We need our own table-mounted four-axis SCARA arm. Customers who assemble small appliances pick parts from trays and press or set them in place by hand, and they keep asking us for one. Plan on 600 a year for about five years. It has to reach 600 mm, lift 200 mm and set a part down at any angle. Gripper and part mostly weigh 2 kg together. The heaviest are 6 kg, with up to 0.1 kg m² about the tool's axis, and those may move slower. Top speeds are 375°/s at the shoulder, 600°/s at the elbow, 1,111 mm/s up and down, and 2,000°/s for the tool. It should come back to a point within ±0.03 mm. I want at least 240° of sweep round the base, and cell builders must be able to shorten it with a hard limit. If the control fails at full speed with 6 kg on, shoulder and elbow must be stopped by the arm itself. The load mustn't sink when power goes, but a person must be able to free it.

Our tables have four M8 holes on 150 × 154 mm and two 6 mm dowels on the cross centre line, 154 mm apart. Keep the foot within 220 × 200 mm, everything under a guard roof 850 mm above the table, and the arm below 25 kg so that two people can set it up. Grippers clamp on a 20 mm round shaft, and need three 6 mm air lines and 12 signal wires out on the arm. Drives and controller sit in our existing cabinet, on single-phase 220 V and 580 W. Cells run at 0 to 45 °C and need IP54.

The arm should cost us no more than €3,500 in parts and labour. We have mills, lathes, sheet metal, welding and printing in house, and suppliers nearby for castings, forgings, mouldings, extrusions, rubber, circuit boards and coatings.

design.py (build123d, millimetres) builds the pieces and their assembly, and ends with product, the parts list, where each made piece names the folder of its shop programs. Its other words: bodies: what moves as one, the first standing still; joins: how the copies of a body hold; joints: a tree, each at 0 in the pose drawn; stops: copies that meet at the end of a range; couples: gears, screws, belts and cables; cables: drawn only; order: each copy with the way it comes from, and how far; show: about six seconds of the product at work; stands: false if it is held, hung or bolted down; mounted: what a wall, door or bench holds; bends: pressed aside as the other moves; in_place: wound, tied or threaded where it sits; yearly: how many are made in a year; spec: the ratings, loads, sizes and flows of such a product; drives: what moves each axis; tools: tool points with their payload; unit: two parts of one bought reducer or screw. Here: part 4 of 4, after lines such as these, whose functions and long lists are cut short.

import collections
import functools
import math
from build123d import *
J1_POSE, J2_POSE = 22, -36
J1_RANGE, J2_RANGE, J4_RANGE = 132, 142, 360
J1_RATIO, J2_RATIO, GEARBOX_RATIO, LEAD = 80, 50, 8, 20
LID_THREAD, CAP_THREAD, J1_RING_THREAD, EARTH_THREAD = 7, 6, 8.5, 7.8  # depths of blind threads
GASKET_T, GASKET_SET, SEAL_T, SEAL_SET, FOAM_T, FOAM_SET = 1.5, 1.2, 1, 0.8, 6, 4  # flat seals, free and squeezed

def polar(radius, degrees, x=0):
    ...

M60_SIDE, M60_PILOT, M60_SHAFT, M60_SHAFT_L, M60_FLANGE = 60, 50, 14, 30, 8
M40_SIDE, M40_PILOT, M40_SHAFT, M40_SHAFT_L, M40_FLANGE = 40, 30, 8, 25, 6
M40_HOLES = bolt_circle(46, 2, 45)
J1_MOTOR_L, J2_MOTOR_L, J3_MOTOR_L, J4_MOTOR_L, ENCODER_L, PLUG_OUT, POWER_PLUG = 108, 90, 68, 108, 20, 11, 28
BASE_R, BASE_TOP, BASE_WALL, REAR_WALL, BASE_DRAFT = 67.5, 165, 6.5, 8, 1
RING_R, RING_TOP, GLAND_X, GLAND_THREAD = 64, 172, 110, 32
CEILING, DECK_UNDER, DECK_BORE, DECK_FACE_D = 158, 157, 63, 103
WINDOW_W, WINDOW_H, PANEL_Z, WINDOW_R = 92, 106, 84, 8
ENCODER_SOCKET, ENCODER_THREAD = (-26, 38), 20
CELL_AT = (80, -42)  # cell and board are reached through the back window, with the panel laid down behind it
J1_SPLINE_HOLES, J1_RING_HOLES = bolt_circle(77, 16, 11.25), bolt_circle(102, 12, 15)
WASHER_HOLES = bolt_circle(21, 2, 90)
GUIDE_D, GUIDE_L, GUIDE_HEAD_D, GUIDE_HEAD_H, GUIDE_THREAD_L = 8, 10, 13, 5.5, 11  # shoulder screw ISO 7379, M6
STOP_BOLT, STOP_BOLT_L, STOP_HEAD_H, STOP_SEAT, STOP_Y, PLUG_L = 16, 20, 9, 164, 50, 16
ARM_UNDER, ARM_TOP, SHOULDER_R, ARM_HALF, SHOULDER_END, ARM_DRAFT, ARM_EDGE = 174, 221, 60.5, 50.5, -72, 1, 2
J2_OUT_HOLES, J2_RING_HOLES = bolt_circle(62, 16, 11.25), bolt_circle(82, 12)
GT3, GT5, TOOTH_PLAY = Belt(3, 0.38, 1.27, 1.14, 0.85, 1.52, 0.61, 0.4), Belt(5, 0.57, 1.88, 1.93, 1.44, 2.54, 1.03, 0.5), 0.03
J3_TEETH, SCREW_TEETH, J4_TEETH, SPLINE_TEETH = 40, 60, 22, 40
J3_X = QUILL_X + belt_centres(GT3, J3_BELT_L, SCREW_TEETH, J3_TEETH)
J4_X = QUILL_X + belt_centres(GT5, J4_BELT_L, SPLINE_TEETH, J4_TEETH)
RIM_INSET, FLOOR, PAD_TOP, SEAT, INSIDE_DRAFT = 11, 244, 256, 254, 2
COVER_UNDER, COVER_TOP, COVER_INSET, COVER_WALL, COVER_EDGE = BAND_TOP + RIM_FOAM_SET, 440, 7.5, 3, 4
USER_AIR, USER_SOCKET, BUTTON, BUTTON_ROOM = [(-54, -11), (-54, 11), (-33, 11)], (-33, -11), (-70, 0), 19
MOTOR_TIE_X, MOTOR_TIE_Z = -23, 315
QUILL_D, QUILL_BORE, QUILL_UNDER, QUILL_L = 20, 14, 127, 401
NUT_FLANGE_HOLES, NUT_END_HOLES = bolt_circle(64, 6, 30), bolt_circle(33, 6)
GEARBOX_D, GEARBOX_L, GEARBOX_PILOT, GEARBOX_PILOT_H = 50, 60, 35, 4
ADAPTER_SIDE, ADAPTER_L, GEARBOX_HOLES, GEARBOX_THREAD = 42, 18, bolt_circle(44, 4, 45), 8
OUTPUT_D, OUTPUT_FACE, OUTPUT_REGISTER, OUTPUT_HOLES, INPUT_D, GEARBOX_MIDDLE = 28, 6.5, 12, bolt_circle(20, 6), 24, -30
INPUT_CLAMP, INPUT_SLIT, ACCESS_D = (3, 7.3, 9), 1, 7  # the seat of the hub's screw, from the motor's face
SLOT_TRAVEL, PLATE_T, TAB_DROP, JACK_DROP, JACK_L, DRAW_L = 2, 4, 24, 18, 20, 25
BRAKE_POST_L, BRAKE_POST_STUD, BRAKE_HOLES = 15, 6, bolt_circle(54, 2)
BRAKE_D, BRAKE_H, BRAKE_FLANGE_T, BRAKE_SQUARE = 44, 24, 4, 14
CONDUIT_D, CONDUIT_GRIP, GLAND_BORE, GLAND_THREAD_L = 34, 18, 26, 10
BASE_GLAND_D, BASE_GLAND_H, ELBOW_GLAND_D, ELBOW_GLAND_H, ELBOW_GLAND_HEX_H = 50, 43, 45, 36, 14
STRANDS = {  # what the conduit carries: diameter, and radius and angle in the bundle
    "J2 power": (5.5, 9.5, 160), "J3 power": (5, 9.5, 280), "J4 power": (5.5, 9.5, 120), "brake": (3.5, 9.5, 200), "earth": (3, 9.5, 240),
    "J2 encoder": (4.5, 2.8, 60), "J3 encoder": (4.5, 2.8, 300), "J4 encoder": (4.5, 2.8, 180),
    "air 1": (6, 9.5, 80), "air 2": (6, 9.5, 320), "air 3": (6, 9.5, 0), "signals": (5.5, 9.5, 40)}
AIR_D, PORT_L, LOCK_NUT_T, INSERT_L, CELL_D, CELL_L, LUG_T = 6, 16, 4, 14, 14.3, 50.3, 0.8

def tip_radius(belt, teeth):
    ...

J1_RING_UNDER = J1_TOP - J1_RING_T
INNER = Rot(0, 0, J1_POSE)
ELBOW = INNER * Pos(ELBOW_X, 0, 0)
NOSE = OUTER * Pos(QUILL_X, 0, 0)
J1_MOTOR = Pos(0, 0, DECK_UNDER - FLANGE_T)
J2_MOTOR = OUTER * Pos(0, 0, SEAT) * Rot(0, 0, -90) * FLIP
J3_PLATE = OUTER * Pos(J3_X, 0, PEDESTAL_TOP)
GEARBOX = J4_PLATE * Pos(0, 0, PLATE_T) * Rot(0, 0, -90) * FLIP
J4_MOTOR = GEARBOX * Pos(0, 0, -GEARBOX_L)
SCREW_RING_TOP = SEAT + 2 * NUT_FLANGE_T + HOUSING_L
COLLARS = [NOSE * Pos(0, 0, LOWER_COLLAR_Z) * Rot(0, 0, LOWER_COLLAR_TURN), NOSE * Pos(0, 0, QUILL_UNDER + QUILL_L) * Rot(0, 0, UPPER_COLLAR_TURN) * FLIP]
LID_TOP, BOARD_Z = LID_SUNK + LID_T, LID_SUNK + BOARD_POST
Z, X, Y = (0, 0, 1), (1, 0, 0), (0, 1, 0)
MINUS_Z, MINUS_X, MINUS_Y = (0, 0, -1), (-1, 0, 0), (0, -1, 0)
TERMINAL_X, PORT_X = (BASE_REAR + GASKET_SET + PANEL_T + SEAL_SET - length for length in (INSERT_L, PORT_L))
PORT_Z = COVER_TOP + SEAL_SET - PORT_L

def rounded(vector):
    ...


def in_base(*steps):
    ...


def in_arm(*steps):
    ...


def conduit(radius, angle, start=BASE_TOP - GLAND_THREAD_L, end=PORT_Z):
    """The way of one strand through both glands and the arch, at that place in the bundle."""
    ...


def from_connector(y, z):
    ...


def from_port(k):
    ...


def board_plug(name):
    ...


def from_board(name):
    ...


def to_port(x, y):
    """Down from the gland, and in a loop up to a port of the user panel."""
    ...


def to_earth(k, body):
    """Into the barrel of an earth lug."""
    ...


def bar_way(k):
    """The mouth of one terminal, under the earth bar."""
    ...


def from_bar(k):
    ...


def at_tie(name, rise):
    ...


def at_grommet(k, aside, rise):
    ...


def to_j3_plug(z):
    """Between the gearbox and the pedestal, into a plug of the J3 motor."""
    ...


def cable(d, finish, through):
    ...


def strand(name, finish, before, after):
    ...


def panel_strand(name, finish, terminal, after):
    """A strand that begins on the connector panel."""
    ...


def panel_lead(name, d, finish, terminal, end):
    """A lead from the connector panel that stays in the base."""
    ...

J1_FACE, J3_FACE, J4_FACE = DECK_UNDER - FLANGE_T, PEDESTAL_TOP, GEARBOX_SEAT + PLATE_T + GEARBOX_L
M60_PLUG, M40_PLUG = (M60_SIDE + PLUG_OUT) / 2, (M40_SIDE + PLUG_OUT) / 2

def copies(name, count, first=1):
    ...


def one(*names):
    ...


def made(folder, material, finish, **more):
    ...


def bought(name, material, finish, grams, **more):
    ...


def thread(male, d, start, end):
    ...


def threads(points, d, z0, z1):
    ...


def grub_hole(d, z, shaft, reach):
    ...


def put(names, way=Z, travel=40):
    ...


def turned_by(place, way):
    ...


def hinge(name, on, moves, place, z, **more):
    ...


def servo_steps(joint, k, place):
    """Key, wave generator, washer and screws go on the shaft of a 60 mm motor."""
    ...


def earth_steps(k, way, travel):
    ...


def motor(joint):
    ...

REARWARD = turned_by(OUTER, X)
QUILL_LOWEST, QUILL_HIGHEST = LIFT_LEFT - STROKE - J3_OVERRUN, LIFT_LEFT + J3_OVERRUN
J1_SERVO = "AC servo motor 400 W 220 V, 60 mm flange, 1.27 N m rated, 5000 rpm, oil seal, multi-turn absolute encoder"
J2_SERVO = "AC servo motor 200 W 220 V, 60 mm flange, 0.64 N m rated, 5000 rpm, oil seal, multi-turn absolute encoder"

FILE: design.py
SMALL_SERVO = "AC servo motor 100 W 220 V, 40 mm flange, 0.32 N m rated, 5000 rpm, multi-turn absolute encoder"
J1_REDUCER = "strain wave reducer size 25, ratio 80, hat type, with crossed roller bearing"
J2_REDUCER = "strain wave reducer size 20, ratio 50, cup type, with crossed roller bearing"
BALL_SCREW, BALL_SPLINE = "ball screw 2020, hollow spline shaft with rotary nut, wipers at both ends", "rotary ball spline nut 20 with its bearing, wipers at both ends"
BRAKED_SERVO = "AC servo motor 100 W 220 V, 40 mm flange, 0.32 N m rated, 5000 rpm, with 24 V holding brake 0.32 N m, multi-turn absolute encoder"
HOLDING_BRAKE = "spring-applied brake 24 V 6 W 0.5 N m"
J4_GEARBOX = "precision planetary gearbox size 50, ratio 8, output flange, clamping input hub, 7 N m rated, 14 N m peak, 800 N radial, 1 arcmin"
RELEASE_SWITCH = "flat push button M12 x 1, momentary, 24 V 2 A, IP65"
GEARBOX_PARTS = one("J4 gearbox housing", "J4 gearbox output", "J4 gearbox input")
CAST, ALLOY, SHEET, WHITE = "aluminium A356", "aluminium 6061-T6", "steel DC01", "#e4e4e4 paint"
UNION = bought("bulkhead push-in union for 6 mm tube, M12 x 1", "brass", "chrome", 16, threads=[thread(True, 12, (0, 0, 0), (0, 0, -PORT_L))])
SOCKET = bought("circular socket, 12 pins, 30 V 1 A, M12 x 1", "brass", "nickel", 18, threads=[thread(True, 12, (0, 0, 0), (0, 0, -PORT_L))])
PORT_NUT = bought("panel nut M12 x 1", "brass", "nickel", 5, threads=threads([(0, 0)], 12, 0, -LOCK_NUT_T))
PORT_SEAL = bought("sealing washer M12", "rubber NBR", "black rubber", 0.1)
GLAND_THREADS = [thread(True, GLAND_THREAD, (0, 0, 0), (0, 0, -GLAND_THREAD_L))]
SHAFT_THREAD, HUB_THREADS = threads([(0, 0)], 5, M60_SHAFT_L, M60_SHAFT_L - 11), threads(WASHER_HOLES, 3, M60_SHAFT_L, M60_SHAFT_L - CAP_THREAD)
STANDARD = {
    "J1 spline screw, thread lock": "ISO4762 M4x20", "J1 ring screw, thread lock": "ISO4762 M4x25",
    "Stop hole plug, thread lock": f"ISO4026 M{STOP_BOLT}x{PLUG_L}", "Stop lug screw, thread lock": "ISO4762 M5x16", "Hub screw, thread lock": "ISO4762 M3x8",
    "Flange screw, thread lock": "ISO4762 M5x25", "J1 motor screw": "ISO4762 M5x16", "Generator screw, thread lock": "ISO4762 M5x12",
    "J2 output screw, thread lock": "ISO4762 M3x16", "J2 ring screw, thread lock": "ISO4762 M3x16", "J2 motor screw": "ISO4762 M5x16",
    "Collar screw, thread lock": "ISO4762 M4x20", "Housing screw": "ISO4762 M4x70", "Spline pulley screw, thread lock": "ISO4762 M4x10",
    "Screw pulley screw, thread lock": "ISO4762 M4x10", "J3 plate screw": "ISO4762 M4x12", "J4 plate screw": "ISO4762 M4x12",
    "Jack screw, thread lock": f"ISO4762 M4x{JACK_L}", "Draw screw, thread lock": f"ISO4762 M4x{DRAW_L}", "J3 motor screw": "ISO4762 M4x10",
    "J4 motor screw": "ISO4762 M4x12", "Gearbox screw, thread lock": "ISO7380 M4x10", "Brake screw": "ISO4762 M4x10",
    "Bracket screw, thread lock": "ISO4762 M4x10", "Belt cover screw": "ISO4762 M3x20", "Panel screw, thread lock": "ISO7380 M4x10",
    "Connector screw, thread lock": "ISO7380 M4x10", "Outside earth screw": "ISO7380 M4x6", "Earth screw": "ISO4762 M4x8", "Earth stud": "STUD M4x16",
    "Earth nut": "ISO4032 M4", "Board screw": "ISO7380 M3x6", "Cover screw": "ISO7380 M4x12", "User panel screw": "ISO7380 M4x16",
    "Lid screw, thread lock": "ISO10642 M3x10", "Cap screw": "ISO10642 M3x8", "Roof screw": "ISO7380 M4x16", "Cover washer": "ISO7089 M4",
    "J4 pulley screw, thread lock": "ISO4762 M3x20", "Keeper screw, thread lock": "ISO10642 M4x12", "Input clamp screw, thread lock": "ISO4762 M3x10",
    "J3 pulley set screw, thread lock": "ISO4026 M4x10", "Hub set screw, thread lock": "ISO4026 M3x3", "J3 plate washer": "ISO7089 M4",
    "J4 plate washer": "ISO7089 M4", "Draw washer": "ISO7089 M4", "Panel clinch nut": "CLINCH M4", "Bracket clinch nut": "CLINCH M4", "Stay clinch nut": "CLINCH M4",
    "J1 dowel": "ISO2338 4x10", "J2 dowel": "ISO2338 3x8", "Board standoff": "STANDOFF M3x12",
    "J1 base O-ring": "ORING 66x1.5", "J1 arm O-ring": "ORING 86x1.5", "J2 output O-ring": "ORING 50x1.5", "J2 body O-ring": "ORING 68x1.5",
    "J1 flange O-ring": "ORING 63x1.5", "J1 motor O-ring": "ORING 54x1.5", "J2 motor O-ring": "ORING 54x1.5",
}
PLATED = ("Cover screw", "User panel screw", "Collar screw, thread lock", "Belt cover screw", "Stop lug screw, thread lock", "Panel screw, thread lock",
          "Connector screw, thread lock", "Earth screw", "Outside earth screw", "Cap screw", "Lid screw, thread lock", "Roof screw", "Cover washer", "Stop hole plug, thread lock")

product = {
    "name": "Four-axis SCARA robot arm",
    "yearly": 600,
    "pieces": {
        "Base": made("base", CAST, WHITE, threads=threads([(GLAND_X, 0)], GLAND_THREAD, BASE_TOP, CEILING)),
        "Base lid": made("base_lid", SHEET, "zinc steel"),
        "Lid gasket": made("lid_gasket", "rubber NBR", "black rubber"),
        "Connector panel": made("connector_panel", SHEET, WHITE),
        "Panel gasket": made("panel_gasket", "rubber NBR", "black rubber"),
        "Encoder board": made("encoder_board", "FR4", "green"),
        "Motor flange": made("motor_flange", ALLOY, "aluminium"),
        "Generator washer": made("generator_washer", "steel C45", "blackened steel"),
        "Stop block": made("stop_block", "steel C45", "zinc steel"),
        "J1 stop buffer": made("j1_buffer", "TPU", "light grey rubber"),
        "Stop lug": made("stop_lug", "steel C45", "zinc steel"),
        "Inner arm": made("inner_arm", CAST, WHITE),
        "Elbow cap": made("elbow_cap", "aluminium 5052-H32", WHITE),
        "Outer arm": made("outer_arm", CAST, WHITE),
        "Arm cover": made("arm_cover", "ABS", "#e4e4e4 plastic"),
        "Belt cover": made("belt_cover", CAST, "#c8c8c8 paint"),
        "User panel": made("user_panel", "stainless steel 304", "stainless steel"),
        "Top gasket": made("top_gasket", "foam", "black rubber"),
        "Harness bracket": made("harness_bracket", SHEET, "zinc steel"),
        "Bracket stay": made("bracket_stay", SHEET, "zinc steel"),
        "Rim gasket": made("rim_gasket", "foam", "light grey rubber"),
        "Spline pulley": made("spline_pulley", ALLOY, "aluminium"),
        "Screw pulley": made("screw_pulley", ALLOY, "aluminium"),
        "Pulley flange": made("pulley_flange", ALLOY, "aluminium"),
        "Nut housing": made("nut_housing", ALLOY, "aluminium"),
        "Motor plate": made("motor_plate", "mild steel S235", "zinc steel"),
        "Gearbox plate": made("gearbox_plate", "mild steel S235", "zinc steel"),
        "Stop collar": made("stop_collar", "steel C45", "nickel"),
        "Bumper": made("bumper", "rubber NBR", "black rubber"),
        "J2 stop buffer": made("j2_buffer", "TPU", "black rubber"),
        "J4 pulley": made("j4_pulley", ALLOY, "aluminium"),
        "J4 pulley flange": made("j4_pulley_flange", ALLOY, "aluminium"),
        "Belt keeper": made("belt_keeper", ALLOY, "aluminium"),
        "Sleeve seal": made("sleeve_seal", "rubber NBR", "black rubber"),
        "Belt cover gasket": made("belt_cover_gasket", "rubber NBR", "black rubber"),
        "J1 motor stator": bought(J1_SERVO, "aluminium", "black paint", 900),
        "J1 motor rotor": bought(J1_SERVO, "steel", "steel", 320, threads=SHAFT_THREAD),
        "J1 encoder": bought(J1_SERVO, "PA6", "dark grey plastic", 80),
        "J2 motor stator": bought(J2_SERVO, "aluminium", "black paint", 630),
        "J2 motor rotor": bought(J2_SERVO, "steel", "steel", 240, threads=SHAFT_THREAD),
        "J2 encoder": bought(J2_SERVO, "PA6", "dark grey plastic", 80),
        "J3 motor stator": bought(SMALL_SERVO, "aluminium", "black paint", 310),
        "J3 motor rotor": bought(SMALL_SERVO, "steel", "steel", 90),
        "J3 encoder": bought(SMALL_SERVO, "PA6", "dark grey plastic", 50),
        # J4 is braked too: a free spline nut would let the load screw the quill down through the held screw nut
        "J4 motor stator": bought(BRAKED_SERVO, "aluminium", "black paint", 510),
        "J4 motor rotor": bought(BRAKED_SERVO, "steel", "steel", 120),
        "J4 encoder": bought(BRAKED_SERVO, "PA6", "dark grey plastic", 50),
        "J1 circular spline": bought(J1_REDUCER, "steel", "steel", 600, threads=threads([(x, y) for x, y in J1_SPLINE_HOLES], 4, 0, 10)),
        "J1 flexspline": bought(J1_REDUCER, "steel", "steel", 570),
        "J1 wave generator": bought(J1_REDUCER, "steel", "steel", 230, threads=HUB_THREADS),
        "J2 circular spline": bought(J2_REDUCER, "steel", "steel", 400),
        "J2 flexspline": bought(J2_REDUCER, "steel", "steel", 400, threads=threads(J2_OUT_HOLES, 3, 0, 8)),
        "J2 wave generator": bought(J2_REDUCER, "steel", "steel", 150, threads=HUB_THREADS),
        "J4 gearbox housing": bought(J4_GEARBOX, "steel", "blackened steel", 490, threads=threads(GEARBOX_HOLES, 4, 0, -GEARBOX_THREAD) + threads(M40_HOLES, 4, -GEARBOX_L, GEARBOX_THREAD - GEARBOX_L)),
        "J4 gearbox output": bought(J4_GEARBOX, "steel", "steel", 150, threads=threads(OUTPUT_HOLES, 3, OUTPUT_FACE, OUTPUT_FACE - GEARBOX_THREAD)),
        "J4 gearbox input": bought(J4_GEARBOX, "steel", "steel", 70, threads=[thread(False, 3, (-INPUT_SLIT / 2, *INPUT_CLAMP[1:]), (-INPUT_D / 2, *INPUT_CLAMP[1:]))]),
        "Key": bought("parallel key DIN 6885 A 5 x 5 x 18", "steel", "steel", 3),
        "Small key": bought("parallel key DIN 6885 A 3 x 3 x 16", "steel", "steel", 1.1),
        "Quill": bought(BALL_SCREW, "hardened steel", "chrome", 490),
        "Screw nut": bought(BALL_SCREW, "hardened steel", "steel", 420, threads=threads(NUT_END_HOLES, 4, 0, 8)),
        "Screw nut ring": bought(BALL_SCREW, "hardened steel", "steel", 215),
        "Screw nut bearing": bought(BALL_SCREW, "bearing steel", "steel", 10),
        "Spline nut bearing": bought(BALL_SPLINE, "bearing steel", "steel", 10),
        "Spline nut": bought(BALL_SPLINE, "hardened steel", "steel", 480, threads=threads(NUT_END_HOLES, 4, 0, 8)),
        "Spline nut ring": bought(BALL_SPLINE, "hardened steel", "steel", 215),
        "J3 brake": bought(HOLDING_BRAKE, "steel", "zinc steel", 200),
        "Brake disc": bought(HOLDING_BRAKE, "bakelite", "brown plastic", 6),
        "Brake hub": bought("square brake hub 14, bore 8 with keyway", "steel", "blackened steel", 9, threads=grub_hole(3, 3.5, M40_SHAFT, BRAKE_SQUARE / 2)),
        "J3 motor pulley": bought("timing pulley 3GT, 40 teeth, flanged, bore 8 with keyway", "aluminium", "aluminium", 36, threads=grub_hole(4, 0, M40_SHAFT, tip_radius(GT3, J3_TEETH))),
        "J3 belt": bought("toothed belt 300-3GT-9, 3 mm pitch, glass cord", "rubber", "black rubber", 7),
        "J4 belt": bought("toothed belt 425-5GT-15, 5 mm pitch, glass cord", "rubber", "black rubber", 26),
        "Brake post": bought(f"hexagon spacer M4 x {BRAKE_POST_L}, male and female", "steel", "zinc steel", 4,
                             threads=[thread(True, 4, (0, 0, 0), (0, 0, -BRAKE_POST_STUD)), *threads([(0, 0)], 4, BRAKE_POST_L, BRAKE_POST_L - 10)]),
        "Snap ring": bought("snap ring SW 20, for a 20 mm shaft", "spring steel", "blackened steel", 0.9, flexible=True),
        "J2 stop pin": bought("hardened dowel pin DIN 6325 20 m6 x 50", "hardened steel", "steel", 122),
        "Stop bolt, thread lock": bought(f"low head cap screw DIN 7984 M{STOP_BOLT} x {STOP_BOLT_L}, 8.8", "steel", "zinc steel", 55, threads=[thread(True, STOP_BOLT, (0, 0, 0), (0, 0, -STOP_BOLT_L))]),
        "Stop block screw, thread lock": bought(f"shoulder screw ISO 7379 {GUIDE_D} x {GUIDE_L}, M6, 12.9", "steel", "blackened steel", 11, threads=[thread(True, 6, (0, 0, 0), (0, 0, -GUIDE_THREAD_L))]),
        "Shaft seal": bought("radial shaft seal G 45 x 52 x 4", "rubber NBR", "black rubber", 3),
        "Wide cover washer": bought("wide washer ISO 7093 M4", "steel", "zinc steel", 0.8),
        "Base gland": bought("swivel gland for NW29 conduit, M32 x 1.5", "PA6", "black plastic", 70, threads=GLAND_THREADS),
        "Elbow gland": bought("slim swivel gland for NW29 conduit, M32 x 1.5", "PA6", "black plastic", 40, threads=GLAND_THREADS),
        "Gland nut": bought("lock nut M32 x 1.5", "brass", "nickel", 11, threads=threads([(0, 0)], GLAND_THREAD, 0, -LOCK_NUT_T)),
        "Base air union": UNION, "Arm air union": UNION, "Base signal socket": SOCKET, "Arm signal socket": SOCKET, "Base port nut": PORT_NUT, "Arm port nut": PORT_NUT,
        "Base connector": bought("heavy-duty connector size 6B, bulkhead housing, 24 pins and earth, 250 V 10 A", "aluminium", "dark grey paint", 170),
        "Encoder socket": bought("screened circular socket M23, 17 pins, 60 V 7 A, M20 x 1.5", "brass", "nickel", 55, threads=[thread(True, ENCODER_THREAD, (0, 0, 0), (0, 0, -INSERT_L))]),
        "Encoder socket nut": bought("earthing lock nut M20 x 1.5", "brass", "nickel", 6, threads=threads([(0, 0)], ENCODER_THREAD, 0, -LOCK_NUT_T)),
        "Encoder socket seal": bought("sealing washer M20", "rubber NBR", "black rubber", 0.2),
        "Earth bar": bought("earth bar, 7 ways, 2.5 mm2", "brass", "brass", 26),
        "Brake release switch": bought(RELEASE_SWITCH, "stainless steel", "stainless steel", 9, threads=[thread(True, 12, (0, 0, 0), (0, 0, -PORT_L))]),
        "Brake release button": bought(RELEASE_SWITCH, "stainless steel", "stainless steel", 2),
        "Button nut": bought("slim panel nut M12 x 1", "brass", "nickel", 2, threads=threads([(0, 0)], 12, 0, -LOCK_NUT_T)),
        "Button seal": bought("slim sealing washer M12", "rubber NBR", "black rubber", 0.1),
        "Grommet": bought("open grommet for a 20 mm hole in 2 mm sheet", "rubber NBR", "black rubber", 1.2),
        "Encoder cell": bought("lithium cell ER14505 3.6 V 2.6 Ah with lead and plug, encoder backup", "steel", "blue plastic", 19),
        "Cell clip": bought("self-adhesive cell clip 14", "PA6", "white plastic", 2),
        "Harness insert": bought("slit sealing insert M32 for 12 strands", "rubber NBR", "black rubber", 4),
        "Gland seal": bought("sealing washer M32", "rubber NBR", "black rubber", 0.8),
        "Base port seal": PORT_SEAL, "Arm port seal": PORT_SEAL,
        "Connector seal": bought("flange gasket for a size 6B housing", "rubber NBR", "black rubber", 2),
        "Cover sleeve": bought("spacer sleeve 4.3 x 6 x 4", "brass", "nickel", 0.5),
        "Roof sleeve": bought("spacer sleeve 4.3 x 6 x 7", "brass", "nickel", 0.8),
        "Panel spacer": bought("spacer sleeve 4.3 x 7 x 4", "brass", "nickel", 0.8),
        "Cable tie": bought("cable tie 3.6 x 100", "PA6", "black plastic", 0.3, flexible=True),  # its head is left undrawn
        "Long cable tie": bought("cable tie 3.6 x 300", "PA6", "black plastic", 1, flexible=True),
        "Earth lock washer": bought("toothed lock washer DIN 6797 A 4.3", "spring steel", "zinc steel", 0.2),
        "Earth lug": bought("ring terminal M4, earth", "copper", "tin", 1),
        **{name: {"bought": size, **({"finish": "zinc steel"} if name in PLATED else {})} for name, size in STANDARD.items()},
    },

    "bodies": {
        "base": one("Base"),
        "J1 rotor": one("J1 motor rotor", "J1 wave generator", "Key", "Generator washer", "Generator screw, thread lock") + copies("Hub screw, thread lock", 2),
        "inner arm": one("Inner arm", "J1 flexspline", "J1 arm O-ring", "Stop block", "J2 flexspline", "J2 output O-ring", "J2 dowel", "Elbow cap", "J2 stop pin") + copies("J1 stop buffer", 2)
        + copies("J1 ring screw, thread lock", 12) + copies("Stop block screw, thread lock", 3) + copies("J2 output screw, thread lock", 16) + copies("Cap screw", 4),
        "outer arm": one("Outer arm", "J2 circular spline", "J2 body O-ring", "J2 motor O-ring", "J2 motor stator", "J2 encoder", "Stop lug", "Spline nut ring", "Nut housing", "Screw nut ring",
                         "Gearbox plate", "Draw washer", "Draw screw, thread lock", "J4 gearbox housing", "J4 belt", "J4 motor stator", "J4 encoder",
                         "Motor plate", "J3 belt", "J3 motor stator", "J3 encoder", "J3 brake", "Belt cover", "Harness bracket", "Bracket stay", "Cable tie", "Long cable tie", "Top gasket", "Rim gasket",
                         "Belt cover gasket", "Shaft seal", "Sleeve seal", "Arm cover", "User panel", "Arm signal socket", "Brake release switch", "Brake release button",
                         "Button seal", "Button nut", "Elbow gland", "Gland nut")
        + ["Harness insert-2", "Gland seal-2", "Earth lock washer-2", "Earth lug-2", "Earth screw-2"]
        + [name for piece, count in (("J2 ring screw, thread lock", 12), ("Stop lug screw, thread lock", 2), ("J2 stop buffer", 2), ("J2 motor screw", 4), ("Housing screw", 6),
                                     ("Spline nut bearing", 2), ("Screw nut bearing", 2),
                                     ("J4 plate washer", 4), ("J4 plate screw", 4), ("Gearbox screw, thread lock", 4), ("J4 motor screw", 2),
                                     ("J3 plate washer", 4), ("J3 plate screw", 4), ("Jack screw, thread lock", 2), ("J3 motor screw", 2), ("Brake post", 2), ("Brake screw", 2),
                                     ("Belt cover screw", 4), ("Stay clinch nut", 2), ("Grommet", 2), ("Bracket clinch nut", 4), ("Bracket screw, thread lock", 4), ("Cover sleeve", 4), ("Roof sleeve", 2),
                                     ("Cover washer", 2), ("Wide cover washer", 4), ("Cover screw", 4), ("Roof screw", 2),
                                     ("User panel screw", 4), ("Arm air union", 3), ("Arm port nut", 4), ("Arm port seal", 4), ("Panel spacer", 4)) for name in copies(piece, count)],
        "J2 rotor": one("J2 motor rotor", "J2 wave generator") + ["Key-2", "Generator washer-2", "Generator screw, thread lock-2"] + copies("Hub screw, thread lock", 2, 3),
        "spline nut": one("Spline nut", "Spline pulley", "Pulley flange", "Bumper") + copies("Spline pulley screw, thread lock", 6),
        "quill": one("Quill") + copies("Stop collar", 2) + copies("Collar screw, thread lock", 2) + copies("Snap ring", 2),
        "screw nut": one("Screw nut", "Screw pulley") + ["Pulley flange-2", "Bumper-2"] + copies("Screw pulley screw, thread lock", 6),
        "J3 rotor": one("J3 motor rotor", "Small key", "J3 motor pulley", "J3 pulley set screw, thread lock", "Brake hub", "Hub set screw, thread lock", "Brake disc"),
        "J4 output": one("J4 gearbox output", "J4 pulley", "J4 pulley flange", "Belt keeper", "Keeper screw, thread lock") + copies("J4 pulley screw, thread lock", 6),
        "J4 rotor": one("J4 motor rotor", "J4 gearbox input", "Input clamp screw, thread lock") + ["Small key-2"],
    },
    "joins": [
        ["J1 dowel-1", "Base-1", "press"], ["J2 dowel-1", "Inner arm-1", "press"], ["J2 stop pin-1", "Inner arm-1", "press"],
        *[[buffer, "Stop block-1", "press"] for buffer in copies("J1 stop buffer", 2)], *[[buffer, "Stop lug-1", "press"] for buffer in copies("J2 stop buffer", 2)],
        *[[part, "Connector panel-1", "press"] for part in copies("Panel clinch nut", 5) + copies("Earth stud", 2)],
        *[[nut, "Harness bracket-1", "press"] for nut in copies("Bracket clinch nut", 4)],
        *[[nut, "Bracket stay-1", "press"] for nut in copies("Stay clinch nut", 2)],
        *[[grommet, "Bracket stay-1", "snap"] for grommet in copies("Grommet", 2)],
        *[[standoff, "Base lid-1", "press"] for standoff in copies("Board standoff", 4)],
        ["Sleeve seal-1", "Arm cover-1", "press"], ["Shaft seal-1", "Belt cover-1", "press"],
        ["Cable tie-1", "Harness bracket-1", "tie"], ["Long cable tie-1", "J2 motor stator-1", "tie"],
        ["Harness insert-1", "Base gland-1", "press"], ["Harness insert-2", "Elbow gland-1", "press"],
        ["Pulley flange-1", "Spline pulley-1", "press"], ["Pulley flange-2", "Screw pulley-1", "press"], ["J4 pulley flange-1", "J4 pulley-1", "press"],
        ["J4 gearbox input-1", "J4 motor rotor-1", "clamp"],
        *[[collar, "Quill-1", "clamp"] for collar in copies("Stop collar", 2)],
        *[[ring, "Quill-1", "snap"] for ring in copies("Snap ring", 2)],
        ["Cell clip-1", "Base lid-1", "glue"], ["Encoder cell-1", "Cell clip-1", "clamp"],
        ["Bumper-1", "Spline pulley-1", "glue"], ["Bumper-2", "Screw pulley-1", "glue"],
    ],
    "bends": [["Sleeve seal-1", "Screw pulley-1"], ["Shaft seal-1", "Spline pulley-1"]],
    # Keep-out: with J1 beyond 65 degrees either way, the controller holds J2 within 120 degrees on the side that folds the nose behind the base.
    # That keeps quill, collar and nose 25 mm clear of the base and its foot, the conduit, the connectors and their plugs, at any height.
    "joints": [
        hinge("J1", "base", "inner arm", INNER, J1_RING_UNDER, range=[-J1_RANGE - J1_POSE, J1_RANGE - J1_POSE]),
        hinge("J2", "inner arm", "outer arm", ELBOW, ARM_TOP, range=[-J2_RANGE - J2_POSE, J2_RANGE - J2_POSE]),
        hinge("J4", "outer arm", "spline nut", NOSE, SEAT, range=[-J4_RANGE, J4_RANGE]),
        {**hinge("J3", "spline nut", "quill", NOSE, SEAT, range=[QUILL_LOWEST, QUILL_HIGHEST]), "type": "slide"},  # bumper to bumper; the controller uses the middle 200
        hinge("J1 rotor", "base", "J1 rotor", J1_MOTOR, 0),
        hinge("J2 rotor", "outer arm", "J2 rotor", J2_MOTOR, 0),
        hinge("screw nut", "outer arm", "screw nut", NOSE, SCREW_RING_TOP),
        hinge("J3 rotor", "outer arm", "J3 rotor", J3_PLATE, 0),
        hinge("J4 output", "outer arm", "J4 output", GEARBOX, 0),
        hinge("J4 rotor", "outer arm", "J4 rotor", J4_MOTOR, 0),
    ],
    "stops": [{"joint": "J3", "at": QUILL_HIGHEST, "between": ["Stop collar-1", "Bumper-1"]}, {"joint": "J3", "at": QUILL_LOWEST, "between": ["Stop collar-2", "Bumper-2"]}],
    "couples": [
        {"follows": "J1 rotor", "drive": "J1", "ratio": -J1_RATIO, "between": one("J1 wave generator", "J1 flexspline"), "unit": True},
        {"follows": "J2 rotor", "drive": "J2", "ratio": J2_RATIO, "between": one("J2 wave generator", "J2 flexspline"), "unit": True},
        # the screw nut also turns once with each turn of J4, to keep the quill's height; only its share of J3 is listed
        {"follows": "screw nut", "drive": "J3", "ratio": -360 / LEAD, "between": one("Screw nut", "Quill"), "unit": True},
        {"follows": "J3 rotor", "drive": "screw nut", "between": one("J3 motor pulley", "Screw pulley"), "belt": "J3 belt-1"},
        {"follows": "J4 output", "drive": "J4", "between": one("J4 pulley", "Spline pulley"), "belt": "J4 belt-1"},
        {"follows": "J4 rotor", "drive": "J4 output", "ratio": GEARBOX_RATIO, "between": one("J4 gearbox input", "J4 gearbox output"), "unit": True},
    ],
    # The peaks of J1 and J2 are those of their reducers, to which the cabinet limits the motors.
    "drives": [
        {"joint": "J1", "by": motor("J1")[:2], "rated": 70, "peak": 137, "speed": 375, "brake": False},
        {"joint": "J2", "by": motor("J2")[:2], "rated": 22, "peak": 56, "speed": 600, "brake": False},
        {"joint": "J3", "by": motor("J3")[:2], "rated": 135, "peak": 400, "speed": 1111, "brake": True, "with": "J4"},
        {"joint": "J4", "by": motor("J4")[:2], "rated": 4.23, "peak": 12, "speed": 2000, "brake": True},
    ],
    "tools": [{"on": "Quill-1", "at": rounded((NOSE * Pos(0, 0, QUILL_UNDER)).position), "payload_kg": 6}],
    # Rails, all fused in the cabinet. Through the base connector (10 A a pin):
    #   four three-phase servo outputs, 220 V, on 12 pins: J1 2.8 A (8.4 peak), J2 1.6 A (4.8), J3 and J4 1.1 A (3.3) each, one power cable to each motor
    #   24 V 0.55 A from the cabinet's one brake line, on 4 pins: to J3's brake on the brake cable, to J4's on two cores of its power cable
    #   24 V from the cabinet's battery, live only while the drives are cut, on 1 pin and the brake cable's third core: the release button puts it on the brake line, and both brakes open while it is held
    #   earth, to the bar on the panel: it has a terminal each for the connector, the base, the outer arm and the earth cores of the four motors
    # Through the encoder socket (10 pins, and the screen on its shell):
    #   5 V 0.6 A and four RS-485 pairs on the trunk; the encoder board shares them out on one screened cable to each encoder, and earths the screens
    # From the cell: 3.6 V 0.2 mA, through the board and the same cables, keeps the turns counted; the board's capacitor holds them 20 minutes for a change of cell
    # The user's 12 cores (30 V 1 A) and three air lines pass straight through. The stop button is on the pendant: it cuts the drives in the cabinet, and both brakes close.
    "cables": [
        cable(CONDUIT_D, "black plastic", conduit(0, 0, BASE_TOP + SEAL_SET + BASE_GLAND_H - CONDUIT_GRIP, COVER_TOP + SEAL_SET + ELBOW_GLAND_H - CONDUIT_GRIP)),
        # power to J1, J2, J3 and J4
        panel_lead("J1 power", 6, "orange rubber", from_connector(-6, 77), in_base(((M60_SIDE / 2 + PLUG_OUT, 0, J1_FACE - POWER_PLUG), MINUS_X))),
        panel_strand("J2 power", "orange rubber", from_connector(-15, 91), in_arm(((-21, -30, 372), (-0.1, -0.15, -1)), ((MOTOR_TIE_X, -(M60_SIDE + STRANDS["J2 power"][0]) / 2, MOTOR_TIE_Z), MINUS_Z),
                                                                                  ((-24, -34, 299), MINUS_Z), ((-7, -M60_PLUG, SEAT + POWER_PLUG), X))),
        panel_strand("J3 power", "orange rubber", from_connector(-3, 91), in_arm(at_tie("J3 power", 2.4), at_grommet(1, 2.5, -2.5), ((-122, 33, 337), (-0.3, 0.15, -1)), *to_j3_plug(J3_FACE - POWER_PLUG))),
        panel_strand("J4 power", "orange rubber", from_connector(-9, 91), in_arm(at_grommet(0, 0, -3), ((J4_X + 7, -M40_PLUG, J4_FACE + POWER_PLUG), MINUS_X))),
        # the brake cable runs by way of the release button
        panel_strand("brake", "black rubber", from_connector(11, 91), to_port(BUTTON[0], BUTTON[1] - 2)),
        cable(3, "black rubber", in_arm(((BUTTON[0], BUTTON[1] + 2, PORT_Z), MINUS_Z), at_grommet(1, 0, 4), ((J4_X - 10, 29, 368), (-1, 0, -0.1)),
                                        ((*polar(BRAKE_D / 2, 45, J3_X), J3_FACE + 34), (-1, -1, 0)))),
        # earth: from the connector to the bar, and from there to the base and the outer arm
        cable(3, "green rubber", in_base(((TERMINAL_X, 19, 77), MINUS_X), ((107, 21, 92), Z), (bar_way(6), Z))),
        panel_lead("base earth", 3, "green rubber", from_bar(0), to_earth(0, "base")),
        panel_strand("earth", "green rubber", from_bar(1), in_arm(((6, 34, 365), MINUS_Z)) + to_earth(1, "outer arm")),
        # encoder trunk, the cell's lead, and the four encoders
        panel_lead("trunk", 6, "green rubber", from_connector(ENCODER_SOCKET[0], PANEL_Z + ENCODER_SOCKET[1]), in_base((board_plug("trunk"), MINUS_Z))),
        cable(2, "red rubber", in_base(((CELL_AT[0] - CELL_L / 2, CELL_AT[1], LID_TOP + CELL_D / 2 + 2), MINUS_X), ((42, -32, 24), (0, 1, 1)), ((49, -11, 31), (0.3, 1, 0)), (board_plug("cell"), MINUS_Z))),
        cable(4.5, "green rubber", in_base((board_plug("J1"), Z), ((M60_SIDE / 2 + PLUG_OUT, 0, J1_FACE - J1_MOTOR_L + ENCODER_L / 2), MINUS_X))),
        strand("J2 encoder", "green rubber", from_board("J2"), in_arm(((0, -M60_PLUG, SEAT + J2_MOTOR_L - 4), MINUS_Z))),
        strand("J3 encoder", "green rubber", from_board("J3"), in_arm(at_tie("J3 encoder", -2.6), at_grommet(1, -2.8, -2.5), ((-112, 27, 335), (-0.1, 0.15, -1)), ((-121, 37, 296), (-0.4, 0.2, -1)),
                                                                      *to_j3_plug(J3_FACE - J3_MOTOR_L + ENCODER_L / 2))),
        strand("J4 encoder", "green rubber", from_board("J4"), in_arm(((-32, -17, 384), (-1, -0.2, -0.5)), at_grommet(0, 0, 3), ((J4_X + 7, -M40_PLUG, J4_FACE + J4_MOTOR_L - ENCODER_L / 2), MINUS_X))),
        # the user's air lines and signal cable
        *[panel_strand(f"air {k + 1}", "blue plastic", from_port(k), to_port(*at)) for k, at in enumerate(USER_AIR)],
        panel_strand("signals", "grey rubber", from_port(3), to_port(*USER_SOCKET)),
    ],
    # The J3 belt, a closed loop, is hooked over the motor's pulley and then lowered over the screw pulley, which has no flange on top
    # Each O-ring is stuck in its groove with grease, and each reducer is filled with grease before its motor goes in.
    "order": [
        {"put": one("Base")},
        put(one("J1 dowel")), put(copies("Stop bolt, thread lock", 2) + copies("Stop hole plug, thread lock", 2)),
        put(one("Gland seal")), put(one("Base gland")), put(["Harness insert-1"], Z, 50), put(one("J1 flange O-ring"), Z, 20), *earth_steps(1, MINUS_Z, 170),
        # the stop block and its buffers go into their pocket greased
        {"group": "stop block", "steps": [{"put": one("Stop block")}, put(["J1 stop buffer-1"], turned_by(INNER, Y), 20), put(["J1 stop buffer-2"], -turned_by(INNER, Y), 20)]},
        {"group": "inner arm", "steps": [
            {"put": one("Inner arm")}, put(one("J2 stop pin", "J2 dowel"), Z, 50), put(one("J1 arm O-ring"), MINUS_Z), put(one("J1 circular spline", "J1 flexspline"), MINUS_Z, 50),
            put(copies("J1 ring screw, thread lock", 12), MINUS_Z), put(["@stop block"], MINUS_Z), put(copies("Stop block screw, thread lock", 3), MINUS_Z, 50),
            put(one("J1 base O-ring"), MINUS_Z)]},
        put(["@inner arm"]), put(copies("J1 spline screw, thread lock", 16), MINUS_Z, 190),
        {"group": "J1 motor", "steps": [{"put": motor("J1")}, put(one("J1 motor O-ring")), put(one("Motor flange")), put(copies("J1 motor screw", 4), MINUS_Z, 120), *servo_steps("J1", 1, J1_MOTOR)]},
        put(["@J1 motor"], MINUS_Z, 200), put(copies("Flange screw, thread lock", 6), MINUS_Z, 190),
        {"group": "outer arm", "steps": [
            {"put": one("Outer arm")}, put(one("J2 body O-ring"), MINUS_Z), put(one("J2 circular spline", "J2 flexspline"), MINUS_Z), put(copies("J2 ring screw, thread lock", 12), MINUS_Z),
            put(one("Stop lug"), MINUS_Z), put(copies("Stop lug screw, thread lock", 2), MINUS_Z),
            put(["J2 stop buffer-1"], MINUS_Z), put(["J2 stop buffer-2"], MINUS_Z), put(one("J2 output O-ring"), MINUS_Z)]},
        put(["@outer arm"]), put(copies("J2 output screw, thread lock", 16), MINUS_Z, 50), put(one("Elbow cap"), MINUS_Z), put(copies("Cap screw", 4), MINUS_Z),
        put(one("Spline nut", "Spline nut ring") + copies("Spline nut bearing", 2), Z, 120), put(one("Nut housing"), Z, 80),
        put(one("Quill", "Screw nut", "Screw nut ring") + copies("Screw nut bearing", 2), Z, 220), put(copies("Housing screw", 6), Z, 90),
        {"group": "screw pulley", "steps": [{"put": one("Screw pulley")}, put(["Pulley flange-2"], MINUS_Z, 20)]},
        put(["@screw pulley"], Z, 210), put(copies("Screw pulley screw, thread lock", 6)), put(["Bumper-2"], Z, 200),
        {"group": "J4 pulley", "steps": [{"put": one("J4 pulley")}, put(one("J4 pulley flange"), Z, 20)]},
        {"group": "J4 gearbox", "steps": [
            {"put": GEARBOX_PARTS}, put(one("Gearbox plate"), MINUS_Z, 60), put(copies("Gearbox screw, thread lock", 4), MINUS_Z),
            put(["@J4 pulley"], MINUS_Z), put(copies("J4 pulley screw, thread lock", 6), MINUS_Z)]},
        put(["@J4 gearbox"], Z, 110),
        # the J4 belt rises with the spline pulley, and slides onto the J4 pulley before that has its lower flange
        {"group": "spline pulley", "steps": [{"put": one("Spline pulley")}, put(["Pulley flange-1"], MINUS_Z, 30), put(one("J4 belt"), Z, 30)]},
        put(["@spline pulley"], MINUS_Z, 130), put(copies("Spline pulley screw, thread lock", 6), MINUS_Z), put(["Bumper-1"], MINUS_Z, 100),
        put(one("Belt keeper"), MINUS_Z), put(one("Keeper screw, thread lock"), MINUS_Z),
        put(one("Draw washer"), REARWARD, 10), put(one("Draw screw, thread lock"), REARWARD, 30), put(copies("J4 plate washer", 4), Z, 80), put(copies("J4 plate screw", 4), Z, 90),
        {"group": "J3 motor", "steps": [
            {"put": one("Motor plate")}, put(motor("J3"), MINUS_Z, 60), put(copies("J3 motor screw", 2), MINUS_Z, 80), put(["Small key-1"], REARWARD, 10),
            put(one("J3 motor pulley")), put(one("J3 pulley set screw, thread lock"), -REARWARD, 40),
            put(one("Brake hub")), put(one("Hub set screw, thread lock"), -REARWARD, 40), put(copies("Jack screw, thread lock", 2), REARWARD, 30)]},
        put(["@J3 motor"], Z, 100), {"put": one("J3 belt"), "in_place": "wound"}, put(copies("J3 plate washer", 4)), put(copies("J3 plate screw", 4)),
        put(copies("Brake post", 2)), put(one("J3 brake", "Brake disc")), put(copies("Brake screw", 2)),
        {"group": "J4 motor", "steps": [{"put": motor("J4")}, put(["Small key-2"], turned_by(J4_MOTOR, X), 10)]},
        put(["@J4 motor"], Z, 90), put(copies("J4 motor screw", 2), Z, 120), put(one("Input clamp screw, thread lock"), turned_by(J4_MOTOR, X), 40),
        {"group": "J2 motor", "steps": [{"put": motor("J2")}, *servo_steps("J2", 2, J2_MOTOR)]},
        put(one("J2 motor O-ring")), put(["@J2 motor"], Z, 100), put(copies("J2 motor screw", 4), Z, 110), *earth_steps(2, Z, 110), {"put": one("Long cable tie"), "in_place": "tied"},
        # the shaft seal centres the belt cover before its screws are tightened
        {"group": "belt cover", "steps": [{"put": one("Belt cover")}, put(one("Shaft seal")), put(one("Belt cover gasket"))]},
        put(["@belt cover"], MINUS_Z, 120), put(copies("Belt cover screw", 4), MINUS_Z),
        # each collar is slid past its groove, and drawn back over the snap ring before it is clamped
        put(["Stop collar-1"], MINUS_Z, 50), put(["Snap ring-1"], MINUS_Z, 50), put(["Collar screw, thread lock-1"], turned_by(COLLARS[0], Y), 30),
        {"group": "stay", "steps": [{"put": one("Bracket stay")}, put(copies("Stay clinch nut", 2), MINUS_Z, 10), put(copies("Grommet", 2), REARWARD, 10)]},
        {"group": "bracket", "steps": [{"put": one("Harness bracket")}, put(copies("Bracket clinch nut", 4), MINUS_Z, 10)]},
        put(["@stay"], Z, 150), put(["@bracket"], Z, 150), put(copies("Bracket screw, thread lock", 4), Z, 170), put(copies("Panel spacer", 4)), put(one("Top gasket")), put(one("Rim gasket"), Z, 250),
        {"group": "user panel", "steps": [
            {"put": one("User panel")}, put(copies("Arm port seal", 4) + ["Gland seal-2", "Button seal-1"]), put(one("Brake release switch", "Brake release button")), put(one("Button nut"), MINUS_Z, 20),
            put(copies("Arm air union", 3) + one("Arm signal socket", "Elbow gland")), put(copies("Arm port nut", 4) + one("Gland nut"), MINUS_Z, 20)]},
        put(["@user panel"]), put(["Harness insert-2"]), put(copies("User panel screw", 4)), {"put": one("Cable tie"), "in_place": "tied"},
        put(["Stop collar-2"]), put(["Snap ring-2"]), put(["Collar screw, thread lock-2"], turned_by(COLLARS[1], Y), 30),
        # the cover is threaded on the conduit before the harness is pulled in, and lowered last
        {"group": "cover", "steps": [{"put": one("Arm cover")}, put(one("Sleeve seal"), MINUS_Z, 80)]},
        put(["@cover"], Z, 250), put(copies("Cover sleeve", 4) + copies("Roof sleeve", 2), Z, 170),
        put(copies("Cover washer", 2) + copies("Wide cover washer", 4), Z, 170), put(copies("Cover screw", 4) + copies("Roof screw", 2), Z, 170),
        {"group": "lid", "steps": [
            {"put": one("Base lid")}, put(copies("Board standoff", 4), MINUS_Z, 20), put(one("Encoder board", "Cell clip")), put(copies("Board screw", 4)), put(one("Encoder cell"), X, 40)]},
        put(one("Lid gasket"), MINUS_Z), put(["@lid"], MINUS_Z), put(copies("Lid screw, thread lock", 6), MINUS_Z),
        {"group": "connector panel", "steps": [
            {"put": one("Connector panel")}, put(copies("Panel clinch nut", 5), MINUS_X, 10), put(copies("Earth stud", 2), X, 20),
            put(one("Connector seal", "Encoder socket seal") + copies("Base port seal", 4), X),
            put(one("Base connector", "Encoder socket", "Base signal socket") + copies("Base air union", 3), X),
            put(["Earth lock washer-3"], X), put(copies("Connector screw, thread lock", 4) + one("Outside earth screw"), X), put(copies("Base port nut", 4) + one("Encoder socket nut"), MINUS_X, 20),
            put(one("Earth bar"), MINUS_X, 20), put(copies("Earth lock washer", 2, 4), MINUS_X, 20), put(copies("Earth nut", 2), MINUS_X, 20)]},
        # the panel's leads are plugged in through the window while it lies behind the base, and their loops are folded in as it goes on
        put(one("Panel gasket"), X), put(["@connector panel"], X, 150), put(copies("Panel screw, thread lock", 6), X),
    ],
    "show": [
        {"move": {"J3": -115}, "seconds": 0.7}, {"move": {"J3": 25}, "seconds": 0.7},
        {"move": {"J1": -85, "J2": 110, "J4": 180}, "seconds": 1.5}, {"move": {"J3": -115}, "seconds": 0.7}, {"move": {"J3": 25}, "seconds": 0.7},
        {"move": {"J1": 55, "J2": -50, "J4": -180}, "seconds": 1.5}, {"move": {"J1": 0, "J2": 0, "J3": 0, "J4": 0}, "seconds": 0.9},
    ],
    "stands": False,
    "mounted": one("Base"),
    "spec": {"grams": 21500, "volts": 220, "watts": 580, "ip": 54, "celsius": [0, 45]},
}
